# Cast iron pot belly stove for wood

**Who and why**
- For owners of cabins, workshops and older houses who heat one large room with split wood and want a traditional iron stove they can also cook on.
- They light it, feed it and empty it by hand, wearing a mitt.

**Goals**
- At least 8 kW of heat to the room.
- Takes split logs 250 mm long and 60 mm thick.
- Cooking surface 650 to 900 mm above the floor. It carries a 15 kg pot, and the user can reach the fire from above.
- Ash is shaken out of the embers with the stove closed, and carried out without spilling.
- What the fire rests on can be renewed by the owner without taking down the stove or its flue.
- Doors open at least 90° and then stay open.
- Every control moves with 30 N or less at the grip.

**Limits**
- Flue outlet no higher than 1,050 mm.
- Floor space 550 x 550 mm with doors shut, handles included.
- At least 150 mm free under the body, for sweeping and a cooler hearth.
- No more than 65 kg, so two people can carry it.

**Fits**
- Standard 125 mm stove pipe, upward, with the pipe's spigot going into the stove.
- Chimney draught of 12 to 25 Pa.

**Environment and standards**
- Dry rooms, daily fires through the winter.
- Type test as a room heater to EN 16510. Anything that throttles the flue must leave at least 20 cm² open.

**Volume and maker**
- 2,000 a year.
- We have a jobbing foundry with a pattern shop, machining, sheet metal, welding and paint. Outside firms supply pressings, forgings, enamelling, turned parts, springs, glass, seals and fasteners.

# The design

## What the brief sets

- **Air.** 8 kW at 75% efficiency is 10.7 kW of wood. At 15 MJ/kg that is 0.71 g/s. Twice the chemical minimum of about 5 kg of air per kg gives 7 g/s, drawn in by as little as 12 Pa.
- **Heat.** I allow 550 °C at the grate, 400 °C at the fire's walls and 350 °C at the flue. Springs, paint and fits must live with that.
- **Load.** A 15 kg pot is 150 N; I design the top for 200 N.

## Decisions

**1. A stack of iron sections.** From the floor up: legs 184 mm, ash box 118, fire bowl 167, belly 209, neck 86 and a 5 mm top plate. The plate's face is at 769 mm and the lid's at 775 mm.

Bowl and belly could be one casting, 376 mm high. It would bulge to 406 mm between a 262 mm foot and a 234 mm waist, so it would need a tall core held only at narrow ends, and a damaged fire bowl would scrap the belly too. Split at the widest line, each half draws from the sand along its axis. The joints also let hot iron move. With the bowl 250 K hotter than the ash box, its bolts at 119 mm radius shift 119 x 11e-6 x 250 = 0.33 mm; two 6.6 mm holes round an M6 screw give 0.6 mm.

**2. Joints bedded in fire cement.** The bowl's spigot stands inside the belly with a 3 mm trough round it, 7 mm deep. The neck's rim has a 5 x 4 mm channel. The chimney keeps the inside below room pressure, so a small leak draws air in. Body screws are unplated steel, which grows nearly as iron does; stainless grows half as much again and would slacken.

**3. Flue at the rear, oblong below and round above.** A central flue would leave no room for a cooking lid on a 400 mm top. A round hood only 116 mm deep would fit behind the lid, but its collar would pass just π x 4.4² = 61 cm². The oblong hood is 116 mm deep and 214 mm wide, and its collar passes 147 cm² against 117 cm² inside the outlet's ledge.

**4. Vents that screw off their seats.** Each door has a 76 mm disc on an M12 stem. Four turns lift it 7 mm and open a ring of 2π x 31 x 7 = 13.6 cm². Two discs at 12 Pa pass about 27 cm² x 0.6 x 5.4 kg/m²s = 8.8 g/s before port losses. The ports, about 18 cm² a door, cut that to 7 g/s, with nothing left for grate and flue. A turning disc with matching holes needs a spring to keep it on its seat, and at the feed door that spring would sit in the fire. The thread's lead angle is 3°, so it holds any setting. The price is four turns by mitt.

**5. A fixed grate with a sliding arm below.** Shaking the whole grate by 30 mm would need a seat 30 mm longer, with gaps that drop embers. Here the grate lies loose, with 2.5 mm of play all round, and a barred arm rakes below it over a 30 mm stroke. Its tongue comes out through the right side, wiped by rope. The grate has two flats 140 mm apart, which stop it turning and let it out, end first, through the 148 mm lid hole.

**6. Doors that lean with the wall.** The hinge bolts lean back 12° at the ash door and 17° at the feed door. A door therefore falls shut from below about 90° and rests on its stop at 105°. The feed opening is 86 mm high and about 136 mm wide at its narrow top. Each door's 6 mm rope is squeezed into 4.5 mm, or 25%.

**7. Quarter-turn latches.** A steel tongue rides down a ramp behind the wall and pulls the door onto its rope. One post stops it both ways. The feed door has an 88 mm lever, the ash door a 52 mm knob.

**8. A damper held by friction.** The plate is 116 mm across in a 128 mm bore. Shut, it leaves π(64² − 58²) = 23 cm², less 1 cm² for the spindle, plus slots beside the spindle. The spring sits outside the flue and presses with 4.8 N/mm x 4 mm = 19 N.

## How each family is made

At 2,000 a year wooden or resin patterns pay, and press dies for domes do not.

- **Bowl, belly, neck, top plate:** grey iron, sand cast with the axis upright. They need walls of 5 mm, draft, and lugs that draw.
- **Ash box and hood:** cast round cores, which need open ends to rest in.
- **Doors, vent discs, handles:** cast, then machined at seats, shanks and threads, so they carry stock there.
- **Legs, grate, arm, lid, lifter, damper and its key, shaker cover:** sand cast, with loose fits and drafted slots.
- **Base plate, ashpan, tongues, shims, badge:** laser cut; only the pan is folded.
- **Damper spindle and spring:** stainless bar, threaded and cross-drilled; 1.4 mm stainless wire, coiled to our drawing.
- **Finish:** silicone stove paint on castings, except the grate, the arm, the bowl's inside and the vent discs' threads. The sheet under the fire is only oiled.
- **Bought:** rope, wave washers, pins, fasteners, and a pipe adaptor from 125 to 140 mm.

## Assembly

1. Bolt the bowl to the ash box, then fit the base plate, legs and ashpan.
2. Build the ash door on the bench, hook its tongue behind the wall and put in the hinge bolt.
3. Lay in the grate, slide in the arm and fit the shaker cover.
4. On the bench, hang the feed door and screw on its latch through the belly's open foot.
5. Bed and bolt belly, neck and top plate in turn.
6. Fit the damper in the hood, set the hood on its collar and run the tie bolt's nut up snug.
7. Fit the pipe, lid and lifter.

## Check against the brief

| Target | Verdict |
|---|---|
| 8 kW | Not shown: the vents alone use up the 12 Pa; they must open wider, then be tested |
| 250 x 60 mm logs | Met: 86 mm opening, bowl about 325 mm across 60 mm above the grate |
| Cooking surface 650–900 mm | Met: 775 mm |
| 15 kg pot | Met: even on the 54 x 5 mm strip behind the lid alone, 200 x 328/4 / (54 x 5²/6) = 73 MPa; plain grey iron bears 150 MPa |
| Fire reached from above | Met: 148 mm hole |
| Ash shaken out with stove closed | Not shown: the arm rakes 3 mm below the grate; if tests leave ash, it needs teeth |
| Ash carried out | Not shown: the 2 litre pan is open; a carrying test must set its fill line |
| Fire support renewable | Met: two screws, arm out, grate out |
| Doors 90° and stay open | Met: 105° |
| Controls 30 N | Ash knob 21 N at each end of its foot and 28 N at its shorter outer edge, feed lever 21 x 52/88 = 12 N, damper about 4 N, all estimates; vents, arm and lid still to be worked out; all to be tested |
| Outlet up to 1,050 mm | Met: 940 mm, or 1,000 mm over the bought adaptor |
| 550 x 550 mm | Met: 452 wide, about 472 deep over the lever |
| 150 mm below | Met: 184 mm, and 169 mm under the leg bolts |
| 65 kg | Met: about 56.7 kg |
| 125 mm pipe | Met: 128 mm bore |
| 12–25 Pa draught | Not shown at 12 Pa until the vents open wider; to be tested |
| 20 cm² when throttled | Met: 25 cm² with the slots, and 21 cm² if the 6 mm gap casts 1 mm narrow |
| EN 16510 | To be tested |
| Daily winter fires | Grate, rope and cement need an endurance test |

**Weak spots still open**
- The ash knob depends on soft rope. Rope twice as firm would take it to about 40 N at its foot, a miss; the supplier must hold the firmness ordered, or the knob must be longer.
- The rated mass is 51.7 kg, and the stove as drawn works out 10% above it; the rating must be raised.
- Neck and top plate have two screws each, and the hood one tie bolt, so their sealing relies on the cement; if it leaks on test, add screws.
- The damper spring runs near 300 °C and may take a set; its nut takes that up. If the set goes on, it needs X-750 wire.

design.py (build123d, millimetres) builds the pieces and their assembly, and ends with product, the parts list, where each made piece names the folder of its shop programs. Part 1 of 2:

FILE: design.py
"""Cast iron pot belly stove: grey iron sections, bedded in fire cement and bolted."""

from functools import cache
from math import cos, radians, sin, sqrt, tan

from build123d import *


WALL, LUG_T, DRAFT = 5, 6, 2  # iron wall, bolting lugs, draft in degrees
M6_HOLE, M8_HOLE, SINK_D, WASHER_T = 6.6, 9, 13.5, 1.6
LEG_H, BOX_H, BOWL_H, BELLY_H, NECK_H, TOP_T, HOOD_H = 184, 118, 167, 209, 86, 5, 171

# Legs. Rows: height, back edge and nose outward from the bolt, half width, fullness of the nose
SHANK_ROWS = [(LEG_H, 0, 44, 45, 0.05), (166, 3, 47.5, 41, 0.2), (146, 12, 50.5, 31, 0.4), (122, 23, 52.5, 24, 0.5), (96, 30, 53, 21, 0.6),
              (70, 36, 55, 18.5, 0.6), (46, 46, 61, 16.5, 0.6), (25, 57, 72, 14.5, 0.6)]
HOOF_ROWS = [SHANK_ROWS[-1], (19, 60, 82, 15.2, 0.6), (10, 65, 88, 15.5, 0.6), (0, 70, 89, 14.5, 0.6)]
LEG_BOLT, M8_DEPTH, LEG_WALL, TAB_T, TAB_BACK, TAB_W = 146, 18, 7, 8, 13, 40
PEG_X, PEG_D, PEG_H, PEG_HOLE = 26, 10, 5, 12  # a peg beside its bolt keeps each leg from swivelling

# Ash box, base plate and ashpan
BOX_HALF, BOX_LEAN, BOX_CORNER, PLINTH_HALF, PLINTH_H = 170, 12, 6, 180, 15
FOOT_RING_R, FOOT_RING_W, FOOT_RING_H, GUSSET_H, GUSSET_R = 133, 7, 4, 52, 6
BOX_HOLE_R, BOWL_BOLT_R = 106, 119
LEDGE_Z, LEDGE_BACK, CORNER_PAD, BASE_BOLT = 24, 130, 274, 139
BASE_HALF, BASE_T, SHELF_Y, BASE_SLIDE = 158, 1.5, 149, 10  # the plate slides forward onto a shelf behind the sill
PAN_W, PAN_L, PAN_H, PAN_T, PAN_BEND_R, PAN_SEAM = 220, 214, 45, 1, 1, 0.2
PAN_GRIP_W, PAN_GRIP, PAN_HOOK = 140, 42, 14  # a mitt's fingers hook under its turned-down edge

# Fire bowl
BOWL_ARC = [(133, 6), (178, 78), (196, BOWL_H - LUG_T)]
BOWL_FOOT_R, BOWL_RIM_R, RIBS, RIB_H, RIB_W_TOP, RIB_W_FOOT = 131, 204, 21, 2.5, 29, 20
SEAT_R, SEAT_FLAT, SEAT_DROP, SEAT_LEDGE = 99, 72.5, 9, 10  # the grate's seat
SPIGOT_T, SPIGOT_H, CEMENT_GAP = 4, 7, 3  # stands inside the belly, with a trough for fire cement between them

# Grate, riddling arm and shaker cover
GRATE_PLAY, GRATE_T, GRATE_DROP, GRATE_EYE_R, GRATE_SLOT = 2.5, 7, 6, 40, 9
GRATE_SLOTS = [(11, 82), (33, 82), (55, 66)]  # angle from the stroke, reach
ARM_W, ARM_T, ARM_PLAY, ARM_HEADROOM, ARM_STROKE, ARM_TONGUE_W = 96, 6, 2, 3, 30, 30
ARM_SLOTS, ARM_SLOT_W, ARM_BAR = 7, 11, 9
ARM_FORK, ARM_PRONG, ARM_TIP, HOOK_L, HOOK_REACH = -56, 30, 180, 56, 10
COVER_L, COVER_H, COVER_BOLT, COVER_BOSS, COVER_BOSS_R, SHAKER_W, SHAKER_H = 150, 32, 64, 11, 8, 104, 13
GLAND_W, GLAND_H, GLAND_DEPTH, GLAND_Y = 40, 17, 4.5, -0.4  # takes a loop of rope that wipes the arm's tongue

# Belly and badge
BELLY_R, BELLY_TURN, WAIST_R, FLANGE_R, FLANGE_DROP, FLANGE_ROUND = 203, 42, 117, 226, 15, 8
FLANGE_BOLT_R, WAIST_BOLT_R = 212, 97
BADGE_W, BADGE_H, BADGE_T, BADGE_AT, BADGE_LEAN, BADGE_PIN_X = 52, 27, 1, (140, 159), 37, 21

# Neck, top plate, lid and lifter
NECK_ROWS = [(WAIST_R, 0), (118.5, 16), (170, 71), (177, NECK_H)]
NECK_RIM_R, NECK_RIM_W, NECK_RIM_T, CHANNEL_W, CHANNEL_H = 178, 14, 8, 5, 4  # a channel in the rim holds the fire cement
TOP_R, TOP_DROP, TOP_ROUND, TOP_BOLT_R = 200, 17, 20, 148
LID_R, LID_Y, LID_T, LID_PROUD = 88, -58, 9, 6
LID_HOLE_R, LID_RECESS, LID_ROPE_R, LID_GROOVE = 74, 4, 80, 4.3
LIFTER_TURN, SOCKET_X = -52, 52
BAR_X, BAR_Z, BAR_D, HEEL_Z, TOE_W, TOE_PLAY = -14, -3.7, 6.6, -13, 12, 1.5  # the toe hooks under a bar, the heel stands on a step
SOCKET_ROWS = [(-28, 1), (-27, HEEL_Z), (-22, -19), (-6, -19), (-1.5, HEEL_Z), (8, HEEL_Z), (12, 1)]  # out, up
TOE_ROWS = [(1, 6.5), (-9, BAR_Z - BAR_D / 2), (-19, BAR_Z - BAR_D / 2), (-19, -3), (-24, -3), (-24, -9), (-20, HEEL_Z), (5, HEEL_Z), (7, 2)]
LIFTER_UNHOOK, LIFTER_SWING = 55, 107  # tipped so far it comes out, and so far it lies on the lid
LIFTER_ROWS = [(2, 2, 7, 12), (14, 17, 8, 13), (19, 46, 8, 14), (24, 84, 8, 16), (34, 116, 8, 18), (50, 148, 9, 20)]  # out, up, thick, wide

# Flue hood, damper and pipe
FLUE_Y, HOOD_R, HOOD_STRAIGHT, HOOD_SKIRT, HOOD_CONE = 114, 58, 98, 34, 111
OUTLET_R, OUTLET_BORE, BEAD_R, BEAD_H = 70, 128, 74, 7  # takes the spigot of a 125 mm stove pipe
TIE_Z, TIE_L, TIE_SEAT, SPINDLE_Z, SPINDLE_SEAT, BOSS_R = 43, 130, 61, 129, 72, 9
COLLAR_H, COLLAR_WALL, EAR_HOLE = 24, 7, 7
PIPE_DEPTH, PIPE_LEDGE, PIPE_SCREW_Z = 30, 3, 156  # a ledge keeps any pipe off the damper, and a screw at the back holds it
DAMPER_R, DAMPER_HUB_R, DAMPER_WINDOW, DAMPER_PIN_X = 58, 8, 64, 44
SPINDLE_D, SPINDLE_THREAD, SPINDLE_HOLE, PIVOT_HOLE, PIN_D, PIN_L = 8, 18, 8.2, 8.5, 3, 16
DAMPER_TILT, KEY_HUB_L, KEY_LOBE_R, KEY_LOBE_AT, KEY_T = 25, 15, 10, (23, 18), 6
SPRING_WIRE, SPRING_D, SPRING_FITTED, SPRING_FREE, SPRING_COILS = 1.4, 13.4, 12, 16, 4  # 19 N; lightly stressed, for the heat
PIPE_R, PIPE_H, PIPE_SPIGOT = 72, 60, 28

# Doors: sizes along z are measured outward from the body's wall
ASH_DOOR_W, ASH_DOOR_H, ASH_DOOR_Z, ASH_FACE, ASH_SEAT, ASH_PIN = 256, 106, 61.5, 20, 21, (163, 0, 19)
FEED_LEAN, FEED_FACE, FEED_SEAT, FEED_PIN = 17, 13, 19, (117, 12, -9)
FEED_TOP, FEED_BOTTOM, FEED_SAG = (80, 64), (93, -49.5), 6
BORDER_IN, BORDER_W, BORDER_H, VENT_RING_R, VENT_RING_W, VENT_RING_H = 9, 5, 2.5, 42, 6, 5
DOOR_GAP, DOOR_RIM, GROOVE_IN, GROOVE_DEPTH, ROPE = 1.5, 14, 4, 3, 6
DOOR_OPEN, KNUCKLE_Y, KNUCKLE_T, KNUCKLE_W, HEEL, EYE_T, EYE_R, EYE_PLAY = 105, 19, 7, 14, 17, 9, 8, 1.5
HINGE_HOLE, HINGE_BOLT_L = 6.3, 80  # the bolt's plain shank runs through knuckles and eyes

# Vents: each disc is spun by its fins, and screws off its seat over the door's ports
VENT_R, VENT_RIM, VENT_CROWN, FINS, FIN_W, FIN_FROM, FIN_TO, FIN_TOP = 38, 5, 9, 6, 5, 12, 35, 13
PORTS, PORT_FROM, PORT_TO, SPOKE_W, VENT_BOSS_R, VENT_BOSS_L = 4, 14, 31, 8, 12, 18
STEM_D, STEM_PITCH, STEM_RUN_OUT, VENT_TURNS, VENT_SET, M5_DEPTH = 12, 1.75, 4, 4, 2, 13  # turns from shut to open, and as set

# Latches: place across the door, the handle's seat, and the strike behind the wall
ASH_LATCH, FEED_LATCH = (-96, 21, -11), (-52, 12, -28)
KNOB_L, KNOB_W, KNOB_H, KNOB_NECK = 50, 27, 20, 4
LEVER_L, LEVER_D, LEVER_OUT, LEVER_RISE, HUB_R, KNOB_BOSS_R, LEVER_BOSS_R = 88, 13, 32, 7, 10, 13, 15.5
SHANK_HOLE, SHANK_PLAY, SHANK_FLATS, SHANK_BOSS_R, M6_DEPTH = 15, 0.2, 11, 12, 12
TONGUE_L, TONGUE_W, TONGUE_T, TONGUE_TAIL, POST_R = 31, 12, 5, 21, 4
STRIKE_ROWS = [(-14, 0), (-2, 0), (7, 1.8), (16, 5), (27, 6)]  # up the wall, and how far the ramp has fallen there
SHIM_T, WAVE_H = 1, 0.9  # one shim each side of the tongue; moving one across sets the squeeze of the rope
FLATS_L = TONGUE_T + 2 * SHIM_T - 0.3

# Where the sections stand
BOWL_Z = LEG_H + BOX_H
BELLY_Z = BOWL_Z + BOWL_H
NECK_Z = BELLY_Z + BELLY_H
TOP_Z = NECK_Z + NECK_H
HOOD_Z = TOP_Z + TOP_T
GRATE_Z = BOWL_Z - SEAT_DROP
ARM_Z = GRATE_Z - GRATE_DROP - ARM_HEADROOM
UP = (Align.CENTER, Align.CENTER, Align.MIN)
DOWN = (Align.CENTER, Align.CENTER, Align.MAX)


def leaning(out, z, lean):
    """A plane on the front of a section: x to the right, y up the wall, z outward."""
    return Plane((0, -out, z), x_dir=(1, 0, 0), z_dir=(0, -cos(radians(lean)), sin(radians(lean))))


def box_half(z):
    return BOX_HALF - z * tan(radians(BOX_LEAN))


ASH_WALL = leaning(box_half(ASH_DOOR_Z), ASH_DOOR_Z, BOX_LEAN)
SHAKER_Z = ARM_Z - ARM_T / 2 - LEG_H
SHAKER_WALL = Plane(Rot(Z=90) * leaning(box_half(SHAKER_Z), SHAKER_Z, BOX_LEAN).location)
FEED_WALL = leaning(BELLY_R * cos(radians(FEED_LEAN)), LUG_T + BELLY_R * sin(radians(FEED_LEAN)), FEED_LEAN)
BADGE_PAD = leaning(*BADGE_AT, BADGE_LEAN)
PIPE_SCREW = Location((0, BEAD_R, PIPE_SCREW_Z), (-90, 0, 0))
BASE_BOLTS = [(-BASE_BOLT, 0), (BASE_BOLT, 0), (0, BASE_BOLT)]
LEG_BOLTS = GridLocations(2 * LEG_BOLT, 2 * LEG_BOLT, 2, 2).locations
PEG_HOLES = PolarLocations(LEG_BOLT * sqrt(2) + PEG_X, 4, start_angle=45).locations
FLANGE_BOLTS = PolarLocations(FLANGE_BOLT_R, 3, start_angle=90).locations


def across(r):
    return [(-r, 0), (r, 0)]


def drafted(sketch, up=0, down=0, draft=DRAFT):
    """A flat outline drawn out to both sides of its plane, narrowing as it goes."""
    with BuildPart() as body:
        for face in sketch.faces():
            if up:
                extrude(face, up, taper=draft)
            if down:
                add(extrude(face, down, taper=draft, mode=Mode.PRIVATE).mirror(Plane(face)))
    return body.part


def turned(points, rounds=()):
    """A ring about z from its (r, z) corners; rounds lists (corner, radius)."""
    with BuildPart() as body:
        with BuildSketch(Plane.XZ) as profile:
            Polygon(*points, align=None)
            for corner, radius in rounds:
                fillet(profile.vertices().sort_by_distance((*points[corner], 0))[0], radius)
        revolve(axis=Axis.Z)
    return body.part


def inner_lugs(r, wall_r, z):
    """Two bolting lugs that reach in from a wall, with their upper faces at z."""
    with BuildSketch(Plane.XY.offset(z)) as lugs:
        with PolarLocations(r, 2):
            Circle(10)
            Polygon((0, -10), (wall_r - r, -14), (wall_r - r, 14), (0, 10), align=None)
    return drafted(lugs.sketch, down=LUG_T)


# ---- Legs and ash box


def leg_section(z, back, nose, half, full):
    tip = back + (nose - back) * 4 / 3
    return [(back, -half, z - LEG_H), (tip, -full * half, z - LEG_H), (tip, full * half, z - LEG_H), (back, half, z - LEG_H)]


def leg_channel(z, back, nose, half, full):
    outer, inner = leg_section(z, back, nose, half, full), leg_section(z, back, nose - LEG_WALL, half - LEG_WALL, full)
    with BuildLine() as channel:
        Bezier(*outer)
        Line(outer[-1], inner[-1])
        Bezier(*inner[::-1])
        Line(inner[0], outer[0])
    return Face(channel.wire())


@cache
def make_leg(drilled=True):
    _, _, nose, half, full = SHANK_ROWS[0]
    with BuildPart() as leg:
        for rows in (SHANK_ROWS, HOOF_ROWS):
            loft([leg_channel(*row) for row in rows])
        with BuildSketch():  # bolting tab
            with BuildLine():
                rim = Bezier(*leg_section(LEG_H, 3, nose - 3, half - 6, full))
                Polyline(rim @ 1, (-TAB_BACK, TAB_W / 2), (-TAB_BACK, -TAB_W / 2), rim @ 0)
            make_face()
        extrude(amount=-TAB_T)
        with Locations((PEG_X, 0, 0)):
            Cone(PEG_D / 2, PEG_D / 2 - 0.5, PEG_H, align=UP)
        if drilled:
            Hole(M8_HOLE / 2, TAB_T)
    return leg.part


def box_body(inset):
    with BuildPart() as body:
        with BuildSketch():
            Rectangle(2 * (BOX_HALF - inset), 2 * (BOX_HALF - inset))
        extrude(amount=BOX_H - inset, taper=BOX_LEAN)
        fillet(body.edges().group_by(Axis.Z)[1] + body.edges().group_by(Axis.Z)[2], BOX_CORNER - inset / 2)
    return body.part


def ash_outline(inset):
    with BuildSketch() as outline:
        RectangleRounded(ASH_DOOR_W - 2 * inset, ASH_DOOR_H - 2 * inset, 4)
    return outline.sketch


def hinge_bracket(pin):
    """Two eyes for the hinge bolt, and between them the post that stops the door's heels."""
    along = Vector(1, 0).rotate(Axis.Z, DOOR_OPEN)
    stop = along.rotate(Axis.Z, 90) * KNUCKLE_W / 2
    near, far = stop + along * 10.5, stop + along * 34
    inner = KNUCKLE_Y + KNUCKLE_T / 2
    upward = Plane(pin, x_dir=(1, 0, 0), z_dir=(0, 1, 0))
    with BuildPart() as bracket:
        with BuildSketch(upward.offset(-inner - EYE_T), upward.offset(inner + EYE_PLAY)):
            SlotCenterPoint((-10, 16), (0, 0), 2 * EYE_R)
        extrude(amount=EYE_T)
        with BuildSketch(upward.offset(-inner)):
            Polygon(near, far, (-24, far.Y), (-18, near.Y), align=None)
        extrude(amount=2 * inner + EYE_PLAY)
    return bracket.part


def strike(latch, rise=0):
    """The pad behind the wall whose ramp leads the tongue in from above and draws the door shut."""
    x, _, z = latch
    ramp = [(y, z + fall) for y, fall in STRIKE_ROWS]
    with BuildPart() as pad:
        with BuildSketch(Plane.YZ.offset(-TONGUE_L - 4)):
            Polygon(*ramp, (ramp[-1][0], z + 12), (ramp[0][0] - 2, z + 12), align=None)
        extrude(amount=TONGUE_L - 6)
    return Pos(x) * Rot(Z=-rise) * pad.part


def hinge_axis(pin):
    """On top of the upper eye, with z up the hinge bolt."""
    return Pos(pin) * Rot(X=-90) * Pos(Z=KNUCKLE_Y + KNUCKLE_T / 2 + EYE_PLAY + EYE_T)


HINGE_GRIP = 2 * (KNUCKLE_Y + EYE_T) + KNUCKLE_T + EYE_PLAY


@cache
def make_ash_box(drilled=True):
    with BuildPart() as room:
        add(box_body(WALL))
        with BuildSketch(Plane.XY.offset(LEDGE_Z)):  # this ledge takes the base plate and guides the ashpan
            Rectangle(2 * BOX_HALF, 2 * BOX_HALF)
            with Locations((0, -LEDGE_BACK)):
                RectangleRounded(PAN_W + 4, 4 * LEDGE_BACK, 2, mode=Mode.SUBTRACT)
        extrude(amount=WALL, mode=Mode.SUBTRACT)
        with BuildSketch(SHAKER_WALL), Locations(*across(COVER_BOLT)):
            Circle(COVER_BOSS_R)
        extrude(amount=-COVER_BOSS, mode=Mode.SUBTRACT)
        with BuildSketch():  # corner pads for the legs
            with PolarLocations(0, 4):
                Polygon((CORNER_PAD - BOX_HALF, BOX_HALF), (BOX_HALF, CORNER_PAD - BOX_HALF), (BOX_HALF, BOX_HALF), align=None)
        extrude(amount=LEDGE_Z + WALL, mode=Mode.SUBTRACT)
        with BuildSketch(Plane.XY.offset(LEDGE_Z)), Locations((0, -SHELF_Y)):  # cheeks that close the ends of the shelf
            Rectangle(2 * BOX_HALF, BOX_HALF, align=(Align.CENTER, Align.MAX))
            Rectangle(PAN_W + 4, BOX_HALF, mode=Mode.SUBTRACT)
        extrude(amount=-BASE_T - WALL, mode=Mode.SUBTRACT)
        add(ASH_WALL * strike(ASH_LATCH), mode=Mode.SUBTRACT)
    with BuildSketch() as gusset:
        Circle(GUSSET_R)
    with BuildPart() as box:
        with BuildSketch():
            RectangleRounded(2 * PLINTH_HALF, 2 * PLINTH_HALF, BOX_CORNER)
        extrude(amount=PLINTH_H, taper=DRAFT)
        fillet(box.edges().group_by(Axis.Z)[-1], 2)
        with Locations((0, -PLINTH_HALF, WALL)):  # the plinth steps down under the door
            Box(ASH_DOOR_W + 6, 40, PLINTH_H, align=UP, mode=Mode.SUBTRACT)
        add(box_body(0))
        for turn in (0, 90, 180):  # gussets beside the bolts of the base plate
            loft([Rot(Z=turn) * Pos(box_half(z) - sunk, 0, z) * gusset.face() for z, sunk in ((PLINTH_H - 1, -1), (GUSSET_H, GUSSET_R + 0.5))])
        r, top = FOOT_RING_R, BOX_H + FOOT_RING_H
        add(turned([(r, BOX_H - 1), (r + FOOT_RING_W, BOX_H - 1), (r + FOOT_RING_W - 1, top), (r + 1, top)], [(2, 2)]))
        add(ASH_WALL * hinge_bracket(ASH_PIN))
        add(room.part, mode=Mode.SUBTRACT)
        with Locations((0, 0, BOX_H)):
            Cylinder(BOX_HOLE_R, 4 * WALL, mode=Mode.SUBTRACT)
        with BuildSketch(ASH_WALL):
            add(ash_outline(DOOR_RIM))
        with BuildSketch(SHAKER_WALL):
            RectangleRounded(SHAKER_W, SHAKER_H, 3)
        extrude(amount=-3 * WALL, mode=Mode.SUBTRACT)
        with Locations((0, -SHELF_Y, LEDGE_Z - BASE_T)):  # the shelf that carries the front of the base plate
            Box(PAN_W + 2 * WALL, box_half(LEDGE_Z) - WALL / 2 - SHELF_Y, WALL, align=(Align.CENTER, Align.MAX, Align.MAX))
        if drilled:
            with Locations(Plane.XY.offset(BOX_H)), Locations(*across(BOWL_BOLT_R)):
                Hole(M6_HOLE / 2, LUG_T)
            with Locations(Plane.XY.offset(LEDGE_Z)), Locations(*BASE_BOLTS):
                Hole(M6_HOLE / 2, LUG_T)
            with Locations(SHAKER_WALL), Locations(*across(COVER_BOLT)):  # tapped M6
                Hole(3, COVER_BOSS)
            with Locations(*LEG_BOLTS):  # tapped M8
                Hole(4, M8_DEPTH)
                Hole(3.4, M8_DEPTH + 4)
            with Locations(*PEG_HOLES):
                Hole(PEG_HOLE / 2, PEG_H + 1)
            with Locations(ASH_WALL.location * hinge_axis(ASH_PIN)):
                Cylinder(HINGE_HOLE / 2, HINGE_GRIP, align=DOWN, mode=Mode.SUBTRACT)
    return box.part


@cache
def make_base_plate():
    corner, tab, root, back = CORNER_PAD - 2, PAN_W / 2, SHELF_Y - 2, BASE_HALF - BASE_SLIDE
    side = [(tab, -BASE_HALF), (tab, -root), (corner - root, -root), (BASE_HALF, BASE_HALF - corner), (BASE_HALF, corner - BASE_SLIDE - BASE_HALF), (corner - BASE_HALF, back)]
    with BuildPart() as plate:
        with BuildSketch() as blank:
            Polygon(*side, *[(-x, y) for x, y in side[::-1]], align=None)
            fillet(blank.vertices(), 2)
            with Locations(*BASE_BOLTS):
                Circle(M8_HOLE / 2, mode=Mode.SUBTRACT)
        extrude(amount=BASE_T)
    return plate.part


@cache
def make_ashpan():
    bend, x, y = PAN_BEND_R + PAN_T, PAN_W / 2, PAN_L / 2
    sides = [(-x, PAN_H), (-x, 0), (x, 0), (x, PAN_H)]
    ends = [(-y, PAN_H - bend), (-y, 0), (y, 0), (y, PAN_H)]
    grip = [(-y - PAN_GRIP, PAN_H - PAN_HOOK), (-y - PAN_GRIP, PAN_H), (-y, PAN_H), (-y, PAN_H / 2)]
    with BuildPart() as pan:
        for plane, path, half in ((Plane.XZ, sides, y - bend), (Plane.YZ, ends, x - bend), (Plane.YZ, grip, PAN_GRIP_W / 2)):
            with BuildSketch(plane):
                with BuildLine():
                    FilletPolyline(*path, radius=PAN_BEND_R + PAN_T / 2)
                trace(line_width=PAN_T)
            extrude(amount=half, both=True)
        with Locations((0, 0, PAN_H / 2)):  # the walls run on to close the corners
            with Locations(*across(x)):
                Box(PAN_T, PAN_L - PAN_T - 2 * PAN_SEAM, PAN_H - 2 * bend)
            with Locations((0, -y), (0, y)):
                Box(PAN_W - PAN_T - 2 * PAN_SEAM, PAN_T, PAN_H - 2 * bend)
    return pan.part


# ---- Fire bowl, grate and riddling arm


def bowl_body(inset):
    (r0, z0), (r1, z1), (r2, z2) = BOWL_ARC
    with BuildPart() as body:
        with BuildSketch(Plane.XZ):
            with BuildLine():
                arc = ThreePointArc((r0 - 1.4 * inset, z0), (r1 - 1.1 * inset, z1), (r2 - inset, z2))
                Polyline(arc @ 1, (r2 - inset + 0.2, BOWL_H), (0, BOWL_H), (0, z0), arc @ 0)
            make_face()
        revolve(axis=Axis.Z)
    return body.part


def seat_outline(inset):
    """Round, with two flats that keep the grate from turning and let it out through the lid hole, end first."""
    with BuildSketch() as outline:
        Circle(SEAT_R - inset)
        Rectangle(3 * SEAT_R, 2 * (SEAT_FLAT - inset), mode=Mode.INTERSECT)
        fillet(outline.vertices().filter_by_position(Axis.X, 1 - SEAT_R + inset, SEAT_R - inset - 1), 3 * SEAT_LEDGE - inset)
    return outline.sketch

@cache
def make_fire_bowl(drilled=True):
    with BuildPart() as rib:
        with BuildSketch(Plane.XZ):
            Polygon((-RIB_W_FOOT / 2, 0), (RIB_W_FOOT / 2, 0), (RIB_W_TOP / 2, BOWL_H - 2), (-RIB_W_TOP / 2, BOWL_H - 2), align=None)
        extrude(amount=BOWL_RIM_R)
        add(bowl_body(-RIB_H), mode=Mode.INTERSECT)
        add(bowl_body(WALL / 2), mode=Mode.SUBTRACT)
    with BuildSketch(Plane.XY.offset(BOWL_H)) as rim:
        Circle(BOWL_RIM_R)
        with Locations(*FLANGE_BOLTS):
            Polygon((-12, -22), (6.5, -8), (6.5, 8), (-12, 22), align=None)
    spigot = BELLY_R - WALL - CEMENT_GAP
    with BuildPart() as floor:
        Cone(BOWL_FOOT_R - 0.5, BOWL_FOOT_R, LUG_T, align=UP)
        add(drafted(seat_outline(-WALL), down=SEAT_DROP + WALL))
        fillet(floor.edges().group_by(Axis.Z)[0], 3)
        extrude(Pos(Z=-SEAT_DROP) * seat_outline(0), SEAT_DROP + LUG_T, taper=-DRAFT, mode=Mode.SUBTRACT)
        fillet(floor.edges().filter_by_position(Axis.Z, -SEAT_DROP - 0.1, -SEAT_DROP + 0.1), 2)
        extrude(seat_outline(SEAT_LEDGE), 2 * SEAT_DROP, both=True, mode=Mode.SUBTRACT)
    with BuildPart() as bowl:
        add(bowl_body(0))
        with PolarLocations(0, RIBS):
            add(rib.part)
        add(drafted(rim.sketch, down=LUG_T, draft=1))
        add(bowl_body(WALL), mode=Mode.SUBTRACT)
        add(turned([(spigot - SPIGOT_T + 0.3, BOWL_H), (spigot + 0.3, BOWL_H), (spigot, BOWL_H + SPIGOT_H), (spigot - SPIGOT_T + 0.6, BOWL_H + SPIGOT_H)], [(2, 1)]))
        add(floor.part)
        if drilled:
            with Locations(Plane.XY.offset(LUG_T)), Locations(*across(BOWL_BOLT_R)):
                Hole(M6_HOLE / 2, LUG_T)
            with Locations(Plane.XY.offset(BOWL_H)), Locations(*FLANGE_BOLTS):
                Hole(M6_HOLE / 2, LUG_T)
    return bowl.part


@cache
def make_grate():
    floor, side = -GRATE_DROP - ARM_HEADROOM - ARM_T, ARM_W / 2 + ARM_PLAY
    with BuildSketch() as opening:
        Circle(GRATE_EYE_R)
        for angle, reach in GRATE_SLOTS:  # none over the hooks
            for way in (1, -1):
                SlotOverall(2 * reach, GRATE_SLOT, rotation=way * angle)
    with BuildPart() as grate:
        add(drafted(seat_outline(GRATE_PLAY), up=GRATE_T))
        fillet(grate.edges().group_by(Axis.Z)[-1], 2)
        add(drafted(seat_outline(SEAT_LEDGE + GRATE_PLAY), down=GRATE_DROP, draft=10))
        for reach in (GRATE_T, -GRATE_DROP):
            extrude(opening.sketch, reach, taper=-DRAFT, mode=Mode.SUBTRACT)
        with BuildSketch() as posts:
            with Locations((0, side + LUG_T / 2 - HOOK_REACH / 2), (0, -side - LUG_T / 2 + HOOK_REACH / 2)):
                RectangleRounded(HOOK_L - 20, HOOK_REACH + LUG_T, 3)
        add(drafted(posts.sketch, down=WALL - floor))
        with Locations((0, 0, floor)):  # the arm's way through the hooks
            Box(HOOK_L, 2 * side, -floor - GRATE_DROP, align=UP, mode=Mode.SUBTRACT)
        with Locations((ARM_FORK - 5.4, 0, 0)):  # stops the arm's fork
            Cone(5.1, 5.6, -floor, align=DOWN)
    return grate.part


@cache
def make_riddling_arm():
    shoulder, half, pitch = box_half(ARM_Z - LEG_H) - ARM_STROKE, ARM_W / 2, ARM_SLOT_W + ARM_BAR
    with BuildSketch() as outline:
        Polygon((ARM_FORK - ARM_PRONG, half), (ARM_FORK - ARM_PRONG, half - 16), (ARM_FORK, half - 16), (ARM_FORK, 0), (ARM_TIP, 0),
                (ARM_TIP, ARM_TONGUE_W / 2), (shoulder - 2 * ROPE, ARM_TONGUE_W / 2), (shoulder, half - 12), (shoulder, half), align=None)
        mirror(about=Plane.XZ)
        fillet(outline.vertices(), 4)
    with BuildSketch() as slots:
        with Locations((ARM_FORK + pitch * ARM_SLOTS / 2 + ARM_BAR / 2, 0)), GridLocations(pitch, 0, ARM_SLOTS, 1):  # the bars lie across the stroke
            SlotOverall(ARM_W - 2 * ARM_BAR, ARM_SLOT_W, rotation=90)
        with Locations((ARM_TIP - 12, 0)):  # eye for the lifter's toe
            SlotOverall(16, 11, rotation=90)
    with BuildPart() as arm:
        add(drafted(outline.sketch, down=ARM_T))
        extrude(slots.sketch, -ARM_T, taper=-DRAFT, mode=Mode.SUBTRACT)
    return arm.part


@cache
def make_shaker_cover(drilled=True):
    mouth = Plane((0, GLAND_Y, GLAND_DEPTH))
    with BuildSketch(Plane.XY.offset(GLAND_DEPTH)) as outline:
        RectangleRounded(COVER_L, COVER_H, 6)
    with BuildSketch(mouth) as gland:
        RectangleRounded(GLAND_W + 2 * WALL, GLAND_H + 2 * WALL, 6)
    with BuildPart() as cover:
        add(drafted(outline.sketch, LUG_T - GLAND_DEPTH, GLAND_DEPTH))
        add(drafted(gland.sketch, up=WALL))
        fillet(cover.edges().group_by(Axis.Z)[-1], 2)
        with BuildSketch(mouth):
            RectangleRounded(GLAND_W, GLAND_H, 4)
        extrude(amount=-GLAND_DEPTH, taper=-DRAFT, mode=Mode.SUBTRACT)
        with BuildSketch(mouth):  # the tongue slides on the lower lip
            RectangleRounded(ARM_TONGUE_W + 2 * ARM_PLAY, ARM_T + ARM_HEADROOM, 2)
        extrude(amount=WALL, taper=-DRAFT, mode=Mode.SUBTRACT)
        if drilled:
            with Locations(*across(COVER_BOLT)):
                Hole(M6_HOLE / 2)
    return cover.part


# ---- Belly, neck and top


def belly_body(inset):
    r, turn = BELLY_R - inset, radians(BELLY_TURN)
    with BuildPart() as body:
        with BuildSketch(Plane.XZ):
            with BuildLine():
                dome = CenterArc((0, LUG_T), r, 0, BELLY_TURN)
                waist = TangentArc(dome @ 1, (WAIST_R - inset, BELLY_H), tangent=(-sin(turn), cos(turn)))
                Polyline(waist @ 1, (0, BELLY_H), (0, 0), (r, 0), dome @ 0)
            make_face()
        revolve(axis=Axis.Z)
    return body.part


def feed_outline(inset):
    (xt, yt), (xb, yb) = FEED_TOP, FEED_BOTTOM
    with BuildSketch() as outline:
        with BuildLine():
            top = ThreePointArc((xt, yt), (0, yt - FEED_SAG), (-xt, yt))
            bottom = ThreePointArc((-xb, yb), (0, yb - FEED_SAG), (xb, yb))
            Line(top @ 1, bottom @ 0)
            Line(bottom @ 1, top @ 0)
        make_face()
        if inset:
            offset(amount=-inset, kind=Kind.INTERSECTION)
        fillet(outline.vertices(), 4)
    return outline.sketch


@cache
def make_belly(drilled=True):
    with BuildPart() as room:
        add(belly_body(WALL))
        add(FEED_WALL * strike(FEED_LATCH, LEVER_RISE), mode=Mode.SUBTRACT)
    r = FLANGE_R
    with BuildPart() as belly:
        add(belly_body(0))
        add(turned([(BELLY_R - 1, 0), (r - WALL - 0.5, 0), (r - WALL, -FLANGE_DROP), (r, -FLANGE_DROP), (r - 0.7, LUG_T), (BELLY_R - 1, LUG_T)], [(1, 2), (4, FLANGE_ROUND)]))
        fillet(belly.edges().filter_by(GeomType.CIRCLE).sort_by_distance((0, BELLY_R, LUG_T))[0], 2)
        add(FEED_WALL * hinge_bracket(FEED_PIN))
        with BuildSketch(BADGE_PAD):
            Ellipse(BADGE_W / 2, BADGE_H / 2)
        extrude(amount=-WALL - 1)
        add(room.part, mode=Mode.SUBTRACT)
        add(inner_lugs(WAIST_BOLT_R, WAIST_R - 3, BELLY_H))
        with BuildSketch(FEED_WALL.offset(1)):
            add(feed_outline(DOOR_RIM))
        extrude(amount=-40, mode=Mode.SUBTRACT)
        if drilled:
            with Locations(Plane.XY.offset(LUG_T)), Locations(*FLANGE_BOLTS):
                CounterSinkHole(M6_HOLE / 2, SINK_D / 2, LUG_T, 90)
            with Locations(Plane.XY.offset(BELLY_H)), Locations(*across(WAIST_BOLT_R)):
                Hole(M6_HOLE / 2, LUG_T)
            with Locations(BADGE_PAD), Locations(*across(BADGE_PIN_X)):
                Hole(1, 12)
            with Locations(FEED_WALL.location * hinge_axis(FEED_PIN)):
                Cylinder(HINGE_HOLE / 2, HINGE_GRIP, align=DOWN, mode=Mode.SUBTRACT)
    return belly.part


@cache
def make_badge():
    with BuildPart() as badge:
        with BuildSketch():
            Ellipse(BADGE_W / 2, BADGE_H / 2)
            with Locations(*across(BADGE_PIN_X)):
                Circle(1.2, mode=Mode.SUBTRACT)
        extrude(amount=BADGE_T)
    return badge.part


def neck_body(inset):
    wall = [(r - k * inset, z + lift * inset) for (r, z), k, lift in zip(NECK_ROWS, (1, 1, 0.8, 1.15), (0, 0.4, 0.6, 0))]
    return turned([*wall, (0, NECK_H), (0, 0)], [(1, 30 + inset), (2, 50 - inset)])


@cache
def make_neck(drilled=True):
    lip = WAIST_R - WALL - 1.5
    inner, middle, under, half = NECK_RIM_R - NECK_RIM_W, NECK_RIM_R - NECK_RIM_W / 2, NECK_H - NECK_RIM_T, CHANNEL_W / 2
    with BuildPart() as neck:
        add(turned([(lip - WALL, LUG_T), (lip - WALL, -4), (lip - 0.5, -4), (lip, 0), (WAIST_R - 2, 0), (WAIST_R - 2, 2 * LUG_T)]))  # lip
        Box(2 * WAIST_R, 34, LUG_T, align=DOWN, mode=Mode.SUBTRACT)
        add(neck_body(0) - neck_body(WALL))
        add(turned([(inner, NECK_H), (NECK_RIM_R, NECK_H), (NECK_RIM_R - 0.2, under), (middle, under), (inner, under - NECK_RIM_T)]))
        add(turned([(middle - half, NECK_H), (middle + half, NECK_H), (middle + half - 0.3, NECK_H - CHANNEL_H), (middle - half + 0.3, NECK_H - CHANNEL_H)],
                   [(2, 2), (3, 2)]), mode=Mode.SUBTRACT)
        add(inner_lugs(WAIST_BOLT_R, WAIST_R - 3, LUG_T))
        add(inner_lugs(TOP_BOLT_R, inner + 2, NECK_H))
        if drilled:
            for r, z in ((WAIST_BOLT_R, LUG_T), (TOP_BOLT_R, NECK_H)):
                with Locations(Plane.XY.offset(z)), Locations(*across(r)):
                    Hole(M6_HOLE / 2, LUG_T)
    return neck.part


@cache
def make_top_plate(drilled=True):
    r, collar_r, ear = TOP_R, HOOD_R - WALL - 2, TIE_Z + 11
    with BuildPart() as collar:
        with BuildSketch():
            SlotCenterToCenter(HOOD_STRAIGHT, 2 * collar_r)
        extrude(amount=ear, taper=1)
        with BuildSketch(Plane.XZ):
            Rectangle(2 * r, 2 * COLLAR_H)
            Polygon((-30, COLLAR_H), (30, COLLAR_H), (10, ear), (-10, ear), align=None)
        extrude(amount=r, both=True, mode=Mode.INTERSECT)
    with BuildPart() as top:
        add(turned([(0, TOP_T), (r - 0.8, TOP_T), (r, -TOP_DROP), (r - WALL, -TOP_DROP), (r - WALL - 0.6, 0), (0, 0)], [(1, TOP_ROUND), (4, TOP_ROUND - WALL)]))
        with Locations((0, FLUE_Y, TOP_T)):
            add(collar.part)
        fillet(top.faces().filter_by(Plane.XY).sort_by(SortBy.AREA)[-2:].sort_by(Axis.Z)[-1].inner_wires()[0].edges(), 2)
        with BuildSketch(Plane((0, FLUE_Y, 0))):
            SlotCenterToCenter(HOOD_STRAIGHT, 2 * (collar_r - COLLAR_WALL))
        extrude(amount=ear + TOP_T, taper=-1, mode=Mode.SUBTRACT)
        with Locations((0, LID_Y, 0)):
            Cone(LID_R + 5, LID_R + 12, LID_RECESS, align=DOWN)
            seat = TOP_T - LID_RECESS
            add(turned([(0, -TOP_T), (LID_HOLE_R, -TOP_T), (LID_HOLE_R + 0.3, seat), (LID_R + 1.5, seat), (LID_R + 2, TOP_T), (0, TOP_T)], [(3, 2)]), mode=Mode.SUBTRACT)
        if drilled:
            with Locations(Plane.XY.offset(TOP_T)), Locations(*across(TOP_BOLT_R)):
                CounterSinkHole(M6_HOLE / 2, SINK_D / 2, TOP_T, 90)
            with Locations(Location((0, FLUE_Y, TOP_T + TIE_Z), (90, 0, 0))):
                Hole(EAR_HOLE / 2, HOOD_R)
    return top.part


@cache
def make_lid():
    """The underside of the rim lies at z = 0."""
    g0, g1, web = LID_ROPE_R - ROPE / 2, LID_ROPE_R + ROPE / 2, LID_T - WALL
    with BuildPart() as lid:
        add(turned([(0, LID_T), (LID_R - 0.2, LID_T), (LID_R, LID_GROOVE), (LID_R - 0.2, 0), (g1 + 0.1, 0), (g1, LID_GROOVE), (g0, LID_GROOVE), (g0 - 0.1, 0),
                    (g0 - 4, 0), (g0 - 7, web), (0, web)], [(1, 3), (5, 2), (6, 2), (9, 3)]))
        with BuildSketch(Plane((SOCKET_X - 8, 0, web))):  # boss under the socket
            RectangleRounded(52, TOE_W + 3 * WALL, 8)
        extrude(amount=-19, taper=5)
        with BuildSketch(Plane.XZ.shift_origin((SOCKET_X, 0, LID_T))) as socket:
            Polygon(*SOCKET_ROWS, align=None)
            fillet(socket.vertices().filter_by_position(Axis.Y, -30, 0), 2)
            with Locations((BAR_X, BAR_Z)):
                Circle(BAR_D / 2, mode=Mode.SUBTRACT)
        extrude(amount=TOE_W / 2 + TOE_PLAY, both=True, mode=Mode.SUBTRACT)
    return lid.part


@cache
def make_lid_lifter():
    """The origin lies in the mouth of the lid's socket."""
    with BuildLine():
        spine = Spline([(x, 0, z) for x, z, _, _ in LIFTER_ROWS])
    with BuildSketch(Plane.XZ) as toe:
        Polygon(*TOE_ROWS, align=None)
        fillet(toe.vertices(), 1.5)
    with BuildPart() as lifter:
        for x, z, thick, wide in LIFTER_ROWS:
            with BuildSketch(Plane((x, 0, z), x_dir=(0, 1, 0), z_dir=spine % spine.param_at_point((x, 0, z)))):
                Ellipse(wide / 2, thick / 2)
        loft()
        split(bisect_by=Plane.XY.offset(LIFTER_ROWS[-1][1] - 3), keep=Keep.BOTTOM)
        fillet(lifter.faces().sort_by(Axis.Z)[-1].edges(), 1.5)
        add(drafted(toe.sketch, TOE_W / 2, TOE_W / 2, 1))
    return lifter.part


# ---- Flue hood and damper


def hood_body(inset):
    with BuildPart() as body:
        for z, straight, r in ((0, HOOD_STRAIGHT, HOOD_R - inset), (HOOD_SKIRT, HOOD_STRAIGHT, HOOD_R - inset), (HOOD_CONE + 1, 1, OUTLET_R - 1.2 - inset * 1.1)):
            with BuildSketch(Plane.XY.offset(z)):
                SlotCenterToCenter(straight, 2 * r)
        loft(ruled=True)
    return body.part


@cache
def make_flue_hood(drilled=True):
    bead, bore, ledge = HOOD_CONE + BEAD_H, OUTLET_BORE / 2, HOOD_H - PIPE_DEPTH
    with BuildPart() as hood:
        add(hood_body(0))
        add(turned([(0, HOOD_CONE), (BEAD_R, HOOD_CONE), (BEAD_R, bead), (OUTLET_R, bead), (OUTLET_R, HOOD_H), (0, HOOD_H)], [(1, 3), (2, 3)]))
        for plane, seat in ((Plane.XZ.shift_origin((0, 0, TIE_Z)), TIE_SEAT), (Plane.YZ.shift_origin((0, 0, SPINDLE_Z)), SPINDLE_SEAT)):
            with BuildSketch(plane):
                Circle(BOSS_R)
            extrude(amount=seat, both=True)
        with BuildSketch(Plane.XZ.shift_origin((0, 0, PIPE_SCREW_Z))):
            Circle(BOSS_R)
        extrude(amount=-BEAD_R)
        add(hood_body(WALL), mode=Mode.SUBTRACT)
        with Locations((0, 0, HOOD_CONE + 1)):
            Cylinder(bore, HOOD_H, align=UP, mode=Mode.SUBTRACT)
        add(turned([(bore + 1, ledge), (bore - PIPE_LEDGE, ledge), (bore - PIPE_LEDGE, ledge - 3), (bore + 1, ledge - 7)]))
        if drilled:
            with Locations(Location((0, 0, TIE_Z), (90, 0, 0))):
                Hole(M6_HOLE / 2)
            with Locations(Location((0, 0, SPINDLE_Z), (0, 90, 0))):
                Hole(PIVOT_HOLE / 2)
            with Locations(PIPE_SCREW):  # tapped M6
                Hole(3, 12)
    return hood.part


@cache
def make_damper(drilled=True):
    half = WALL / 2
    ridges = [point for r in (20, 34, 48) for point in ((r - 3, half), (r - 1, half + 1.5), (r + 1, half + 1.5), (r + 3, half))]
    with BuildPart() as damper:
        add(turned([(0, 0), (0, half), *ridges, (DAMPER_R - 0.5, half), (DAMPER_R, 0)]))
        mirror(about=Plane.XY)
        with BuildSketch() as window:
            RectangleRounded(DAMPER_WINDOW, SPINDLE_D + 5, 3)
        for reach in (WALL, -WALL):
            extrude(window.sketch, reach, taper=-DRAFT, mode=Mode.SUBTRACT)
        near, far = DAMPER_WINDOW / 2 - 1, DAMPER_R + 0.5
        with Locations(Rot(Y=90), Rot(Y=-90)):
            add(turned([(0, near - 0.3), (DAMPER_HUB_R, near), (DAMPER_HUB_R, far), (0, far + 0.3)], [(1, 1), (2, 1)]))
        if drilled:
            with Locations(Rot(Y=90)):
                Hole(SPINDLE_HOLE / 2)
            with Locations((DAMPER_PIN_X, 0, 0)):
                Hole(PIN_D / 2)
    return damper.part


KEY_PIN_X = SPINDLE_SEAT + 7
SPINDLE_FROM, SPINDLE_TO = -SPINDLE_SEAT - SPRING_FITTED - 12, KEY_PIN_X + 6


@cache
def make_damper_spindle():
    with BuildPart() as spindle:
        with Locations((0, 0, SPINDLE_FROM)):  # threaded M8 at this end, where a lock nut sets the spring
            Cylinder(SPINDLE_D / 2, SPINDLE_TO - SPINDLE_FROM, align=UP)
        chamfer(spindle.edges().group_by(Axis.Z)[0], 0.9)
        with Locations(*[Location((0, 0, z), (0, 90, 0)) for z in (DAMPER_PIN_X, KEY_PIN_X)]):
            Hole(PIN_D / 2)
    return spindle.part


@cache
def make_damper_key(drilled=True):
    """The hub's face lies at x = 0."""
    with BuildSketch() as wing:
        with Locations(KEY_LOBE_AT):
            Circle(KEY_LOBE_R)
        Polygon((8, 0), (17, 0), (KEY_LOBE_AT[0] + 4, KEY_LOBE_AT[1] - 2), (KEY_LOBE_AT[0] - 6, KEY_LOBE_AT[1] + 3), align=None)
        mirror(about=Plane.XZ)
    with BuildPart() as key:
        add(Rot(Y=90) * turned([(0, 0), (DAMPER_HUB_R, 0), (DAMPER_HUB_R, KEY_HUB_L + 5), (0, KEY_HUB_L + 7)], [(2, 5)]))
        add(drafted(wing.sketch, KEY_T / 2, KEY_T / 2, 10))
        if drilled:
            with Locations(Rot(Y=90)):
                Hole(SPINDLE_HOLE / 2, KEY_HUB_L)
            with Locations((KEY_PIN_X - SPINDLE_SEAT, 0, 0)):
                Hole(PIN_D / 2)
    return key.part


# ---- Doors, vents and latches


def ports():
    with BuildSketch() as sectors:
        Circle(PORT_TO)
        Circle(PORT_FROM, mode=Mode.SUBTRACT)
        with PolarLocations(PORT_TO / 2, PORTS):
            Rectangle(PORT_TO + 2, SPOKE_W, mode=Mode.SUBTRACT)
        fillet(sectors.vertices(), 3)
    return sectors.sketch


def knuckles(pin, root, parting):
    """The door's two hinge lugs, whose heels reach past the bolt."""
    x, y, z = pin
    with BuildSketch(Plane.XY.offset(parting)) as lugs:
        with Locations(((root + x + HEEL) / 2, y)), GridLocations(0, 2 * KNUCKLE_Y, 1, 2):
            RectangleRounded(x + HEEL - root, KNUCKLE_T, 1.5)
    return drafted(lugs.sketch, z + KNUCKLE_W / 2 - parting, parting - z + KNUCKLE_W / 2, 1)


def boss_end(latch):
    return latch[2] + SHIM_T + WAVE_H


def stop_post(latch, root):
    """Beside the latch boss, and webbed to it: stops the tongue after a quarter turn each way."""
    off, end = (SHANK_BOSS_R + POST_R) * sqrt(2), latch[2] - TONGUE_T - 2 * SHIM_T
    with BuildSketch(Plane.XY.offset(root)) as web:
        with Locations((SHANK_HOLE / 2 + 2, 0)):
            Rectangle(off - SHANK_HOLE / 2 - 2, WALL + 1, align=(Align.MIN, Align.CENTER))
    with BuildPart() as post:
        with Locations((off, 0, end)):
            Cone(POST_R - 0.1, POST_R - 0.1 + (root - end) * tan(radians(1)), root - end, align=UP)
        add(drafted(web.sketch, down=root - boss_end(latch) - 2, draft=1))
    return Rot(Z=45) * post.part

def fitted_door(panel, seat, latch, boss_r, pin, stock, rise=0):
    """A door panel with its vent and latch bosses; stock is what is left on them for machining."""
    x, face, _ = latch
    parting, end = seat - WALL - 1, boss_end(latch) - stock
    with BuildPart() as door:
        add(panel)
        with Locations((0, 0, parting)):
            Cone(VENT_R + 1.3, VENT_R + 1, seat + stock - parting, align=UP)
            Cone(VENT_BOSS_R, VENT_BOSS_R + 0.5, VENT_BOSS_L - seat + parting, align=DOWN)
        low = parting if face > parting else 0  # where the boss is widest
        add(Pos(x) * turned([(0, face + 2), (boss_r, face + 2), (boss_r + 0.3, low), (SHANK_BOSS_R, end), (0, end)]))
        add(Pos(x) * Rot(Z=-rise) * stop_post(latch, min(parting, face - 4)))
        extrude(Pos(Z=parting) * ports(), WALL + 4, taper=-DRAFT, mode=Mode.SUBTRACT)
        if not stock:
            with Locations((0, 0, seat)):  # tapped M12
                CounterBoreHole(STEM_D / 2, STEM_D / 2 + 1, STEM_RUN_OUT + 1)
            with Locations((x, 0, face + 2)):
                CounterBoreHole(SHANK_HOLE / 2, HUB_R + 1, 2)
            with Locations(hinge_axis(pin)):
                Hole(HINGE_HOLE / 2, HINGE_GRIP)
    return door.part


def band(outline, z0, z1, inset, width):
    """A closed strip that follows a door's edge."""
    with BuildPart() as strip:
        with BuildSketch(Plane.XY.offset(z0)):
            add(outline(inset))
            add(outline(inset + width), mode=Mode.SUBTRACT)
        extrude(amount=z1 - z0)
    return strip.part


@cache
def make_ash_door(stock=0):
    parting, r, top = ASH_FACE - WALL, VENT_RING_R, ASH_FACE + VENT_RING_H
    with BuildPart() as panel:
        add(drafted(Pos(Z=parting) * ash_outline(0), WALL, parting - DOOR_GAP, 1))
        fillet(panel.edges().group_by(Axis.Z)[-1], 2)
        add(turned([(r, ASH_FACE - 1), (r + VENT_RING_W + 0.5, ASH_FACE - 1), (r + VENT_RING_W, top), (r + 0.5, top)], [(2, 2.5), (3, 2)]))
        add(knuckles(ASH_PIN, ASH_DOOR_W / 2 - 4, parting))
        for y in (-KNUCKLE_Y, KNUCKLE_Y):  # webs behind the lugs
            for z, reach, thick in ((ASH_PIN[2] - KNUCKLE_W / 2 + 0.2, 17, KNUCKLE_T - 0.2), (WALL, 3, KNUCKLE_T - 0.6)):
                with BuildSketch(Plane((ASH_DOOR_W / 2 - 2 + reach / 2, y, z))):
                    Rectangle(reach, thick)
            loft(ruled=True)
        with BuildSketch(Plane.XY.offset(DOOR_GAP)):
            add(ash_outline(DOOR_RIM))
        extrude(amount=parting - DOOR_GAP, taper=DRAFT, mode=Mode.SUBTRACT)
        add(band(ash_outline, 0, DOOR_GAP + GROOVE_DEPTH, GROOVE_IN, ROPE), mode=Mode.SUBTRACT)
    return fitted_door(panel.part, ASH_SEAT, ASH_LATCH, KNOB_BOSS_R, ASH_PIN, stock)


def dome(out):
    """The belly's sphere, so much larger, as the feed door sees it."""
    with BuildPart() as ball:
        with Locations((0, 0, -BELLY_R)):
            Sphere(BELLY_R + out, rotation=(90, 0, 0))
    return ball.part


@cache
def make_feed_door(stock=0):
    with BuildPart() as border:
        add(band(feed_outline, -40, 20, BORDER_IN, BORDER_W))
        add(dome(FEED_FACE + BORDER_H), mode=Mode.INTERSECT)
    with BuildPart() as hollow:
        extrude(Pos(Z=-40) * feed_outline(DOOR_RIM), 60)
        add(dome(FEED_FACE - WALL), mode=Mode.INTERSECT)
        add(band(feed_outline, -40, 20, GROOVE_IN, ROPE) & dome(DOOR_GAP + GROOVE_DEPTH))
        Cylinder(VENT_R - 3, FEED_SEAT - WALL - 1, align=UP)
    with BuildPart() as panel:
        loft([Pos(Z=-40) * feed_outline(-1), Pos(Z=20) * feed_outline(1.1)], ruled=True)
        add(dome(FEED_FACE), mode=Mode.INTERSECT)
        add(border.part)
        with Locations((0, 0, FEED_SEAT - WALL - 1)):
            Cone(VENT_R + 1.6, VENT_R + 1.3, 8, align=DOWN)
        add(knuckles(FEED_PIN, FEED_TOP[0] - 6, FEED_PIN[2]))
        add(dome(DOOR_GAP), mode=Mode.SUBTRACT)
        add(hollow.part, mode=Mode.SUBTRACT)
    return fitted_door(panel.part, FEED_SEAT, FEED_LATCH, LEVER_BOSS_R, FEED_PIN, stock, LEVER_RISE)


STEM_L = VENT_BOSS_L + VENT_TURNS * STEM_PITCH


@cache
def make_vent_disc(stock=0):
    """The face that lies on the door's seat is at z = 0."""
    stem = STEM_D / 2 + stock  # threaded M12
    with BuildPart() as fin:
        with BuildSketch(Plane(((FIN_FROM + FIN_TO) / 2, 0, VENT_RIM - 2))):
            SlotOverall(FIN_TO - FIN_FROM, FIN_W + 1)
        extrude(amount=FIN_TOP - VENT_RIM + 2, taper=5)
        fillet(fin.edges().group_by(Axis.Z)[-1], 1.5)
    with BuildPart() as disc:
        with BuildSketch(Plane.XZ) as profile:
            with BuildLine():
                crown = TangentArc((0, VENT_CROWN), (VENT_R - 0.3, VENT_RIM), tangent=(1, 0))
                Polyline(crown @ 1, (VENT_R, -stock), (stem + stock / 2, -stock), (stem, -STEM_L - stock), (0, -STEM_L - stock), crown @ 0)
            make_face()
            fillet(profile.vertices().sort_by(Axis.X)[-2], 2)
        revolve(axis=Axis.Z)
        with PolarLocations(0, FINS):
            add(fin.part)
        if not stock:
            chamfer(disc.edges().group_by(Axis.Z)[0], 1.1)
            with Locations((0, 0, -STEM_L)):  # tapped M5
                Hole(2.5, M5_DEPTH)
                Hole(2.1, M5_DEPTH + 3)
    return disc.part


def shank(latch, stock):
    """A handle's shank under its shoulder at z = 0, with two flats for the tongue."""
    r, length = (SHANK_HOLE - SHANK_PLAY) / 2, latch[1] - latch[2] - SHIM_T
    end = length + FLATS_L
    with BuildPart() as rod:
        if stock:
            Cone(r + stock, r + stock + 0.8, end + stock, align=DOWN)
        else:
            Cylinder(r, end, align=DOWN)
            with Locations((0, 0, -length)), GridLocations(0, SHANK_FLATS + 4, 1, 2):
                Box(SHANK_HOLE, 4, FLATS_L, align=DOWN, mode=Mode.SUBTRACT)
            with Locations((0, 0, -end)):  # tapped M6
                Hole(3, M6_DEPTH)
                Hole(2.5, M6_DEPTH + 3)
    return rod.part


@cache
def make_ash_door_knob(stock=0):
    with BuildPart() as knob:
        for z, w, l in ((KNOB_NECK, KNOB_W + 3, KNOB_L + 10), (2 * KNOB_NECK, KNOB_W + 2, KNOB_L + 9), (KNOB_H, 10, KNOB_L - 2)):
            with BuildSketch(Plane.XY.offset(z)) as lozenge:
                Polygon((w / 2, 0), (0, l / 2), (-w / 2, 0), (0, -l / 2), align=None)
                fillet(lozenge.vertices().filter_by_position(Axis.Y, -1, 1), w / 2)
                fillet(lozenge.vertices().filter_by_position(Axis.X, -0.1, 0.1), w / 9)
        loft(ruled=True)
        with Locations((0, 0, -stock)):
            Cone(HUB_R, HUB_R + 0.3, KNOB_NECK + stock, align=UP)
        add(shank(ASH_LATCH, stock))
    return knob.part


@cache
def make_feed_door_lever(stock=0):
    r = LEVER_D / 2
    with BuildPart() as lever:
        add(turned([(0, -stock), (HUB_R, -stock), (HUB_R, 5), (7.5, 9), (7.5, LEVER_OUT), (0, LEVER_OUT)], [(2, 3), (3, 3)]))
        with Locations(Location((0, 0, LEVER_OUT), (0, -90, 0))):
            add(turned([(0, -HUB_R), (HUB_R, -HUB_R), (HUB_R, 6), (r, 22), (r, LEVER_L), (0, LEVER_L)], [(1, HUB_R - 1), (2, 20), (3, 40), (4, r - 1)]))
        add(shank(FEED_LATCH, stock))
    return lever.part


def keyed_hole():
    with BuildSketch() as hole:
        Circle(SHANK_HOLE / 2 + 0.05)
        Rectangle(2 * SHANK_HOLE, SHANK_FLATS + 0.3, mode=Mode.INTERSECT)
    return hole.sketch


@cache
def make_latch_tongue():
    """The straight upper edge meets the door's post with the tail when shut, and with the nose when open."""
    r, half = SHANK_BOSS_R, TONGUE_W / 2
    with BuildPart() as tongue:
        with BuildSketch() as blank:
            Polygon((-TONGUE_L, -half), (-r - 4, -half), (-half, -r), (half, -r), (TONGUE_TAIL, 0), (TONGUE_TAIL, r), (1 - TONGUE_TAIL, r), (-TONGUE_L, half), align=None)
            fillet(blank.vertices(), 4)
            add(keyed_hole(), mode=Mode.SUBTRACT)
        extrude(amount=TONGUE_T)
    return tongue.part


@cache
def make_latch_shim():
    with BuildPart() as shim:
        with BuildSketch():
            Circle(SHANK_BOSS_R)
            add(keyed_hole(), mode=Mode.SUBTRACT)
        extrude(amount=SHIM_T)
    return shim.part


# ---- Ropes, spring and bought parts


def make_washer(bore, outer, thick):
    with BuildPart() as washer:
        Cylinder(outer / 2, thick, align=UP)
        Hole(bore / 2)
    return washer.part


def make_wave_washer():
    wave = (WAVE_H - 0.25) / 2
    rims = [Edge.make_spline([(r * cos(radians(a)), r * sin(radians(a)), wave + wave * cos(radians(3 * a))) for a in range(0, 360, 10)], periodic=True) for r in (7.6, 11)]
    with BuildPart() as washer:
        extrude(Face.make_surface_from_curves(*rims), 0.25, dir=(0, 0, 1))
    return washer.part


def make_spring():
    return make_washer(SPRING_D - 2 * SPRING_WIRE, SPRING_D, SPRING_FITTED)


def make_ash_rope():
    return band(ash_outline, DOOR_GAP + GROOVE_DEPTH - ROPE, DOOR_GAP + GROOVE_DEPTH, GROOVE_IN, ROPE)


def make_feed_rope():
    with BuildPart() as rope:
        add(band(feed_outline, -40, 20, GROOVE_IN, ROPE))
        add(dome(DOOR_GAP + GROOVE_DEPTH), mode=Mode.INTERSECT)
        add(dome(DOOR_GAP + GROOVE_DEPTH - ROPE), mode=Mode.SUBTRACT)
    return rope.part


def make_shaker_rope():
    with BuildPart() as rope:
        with BuildSketch():
            RectangleRounded(GLAND_W, GLAND_H, 4)
            Rectangle(GLAND_W - 2 * ROPE, GLAND_H - 2 * ROPE, mode=Mode.SUBTRACT)
        extrude(amount=ROPE)
    return rope.part


def make_lid_rope():
    return make_washer(2 * LID_ROPE_R - ROPE, 2 * LID_ROPE_R + ROPE, ROPE)


def make_pipe():
    r, t = OUTLET_BORE / 2 - 1.5, 0.6
    outer = [(r, -PIPE_SPIGOT), (r, 0), (BEAD_R, 0), (BEAD_R, 6), (PIPE_R, 7), (PIPE_R, PIPE_H)]
    inner = [(PIPE_R - t, PIPE_H), (PIPE_R - t, 6.5), (BEAD_R - t, 5.5), (BEAD_R - t, t), (r - t, t), (r - t, -PIPE_SPIGOT)]
    with BuildPart() as pipe:
        add(turned(outer + inner, [(2, 2.5), (9, 2.5 - t)]))
        with Locations(Pos(Z=-HOOD_H) * PIPE_SCREW):  # drilled when it is fitted
            Hole(M6_HOLE / 2, 20)
    return pipe.part


def make_pan_screw(d, length, head_d, head_h):
    with BuildPart() as screw:
        add(turned([(0, -length), (d / 2 - 0.6, -length), (d / 2, 0.6 - length), (d / 2, 0), (head_d / 2, 0), (head_d / 2, head_h), (0, head_h)], [(5, 0.6 * head_h)]))
        with Locations((0, 0, head_h)), PolarLocations(0, 2, angular_range=180):
            Box(d, d / 5, head_h, mode=Mode.SUBTRACT)
    return screw.part


def make_sunk_screw():
    with BuildPart() as screw:
        add(turned([(0, -20), (2.4, -20), (3, -19.4), (3, -3.72), (6.72, 0), (0, 0)]))
        with BuildSketch():
            RegularPolygon(2, 6, major_radius=False)
        extrude(amount=-2.6, mode=Mode.SUBTRACT)
    return screw.part


def make_hex_bolt(d, length, flats, head_h):
    with BuildPart() as bolt:
        with BuildSketch():
            RegularPolygon(flats / 2, 6, major_radius=False)
        extrude(amount=head_h)
        Cylinder(d / 2, length, align=DOWN)
        chamfer(bolt.edges().group_by(Axis.Z)[0], 0.6)
    return bolt.part


def make_nut(d, flats, high):
    bore, r = d / 2, flats / 2
    with BuildPart() as nut:
        with BuildSketch():
            RegularPolygon(r, 6, major_radius=False)
        extrude(amount=high)
        add(turned([(bore, 0), (r, 0), (1.2 * r, 0.8), (1.2 * r, high - 0.8), (r, high), (bore, high)]), mode=Mode.INTERSECT)
    return nut.part

def make_spring_pin():
    return make_washer(PIN_D - 1.2, PIN_D, PIN_L)
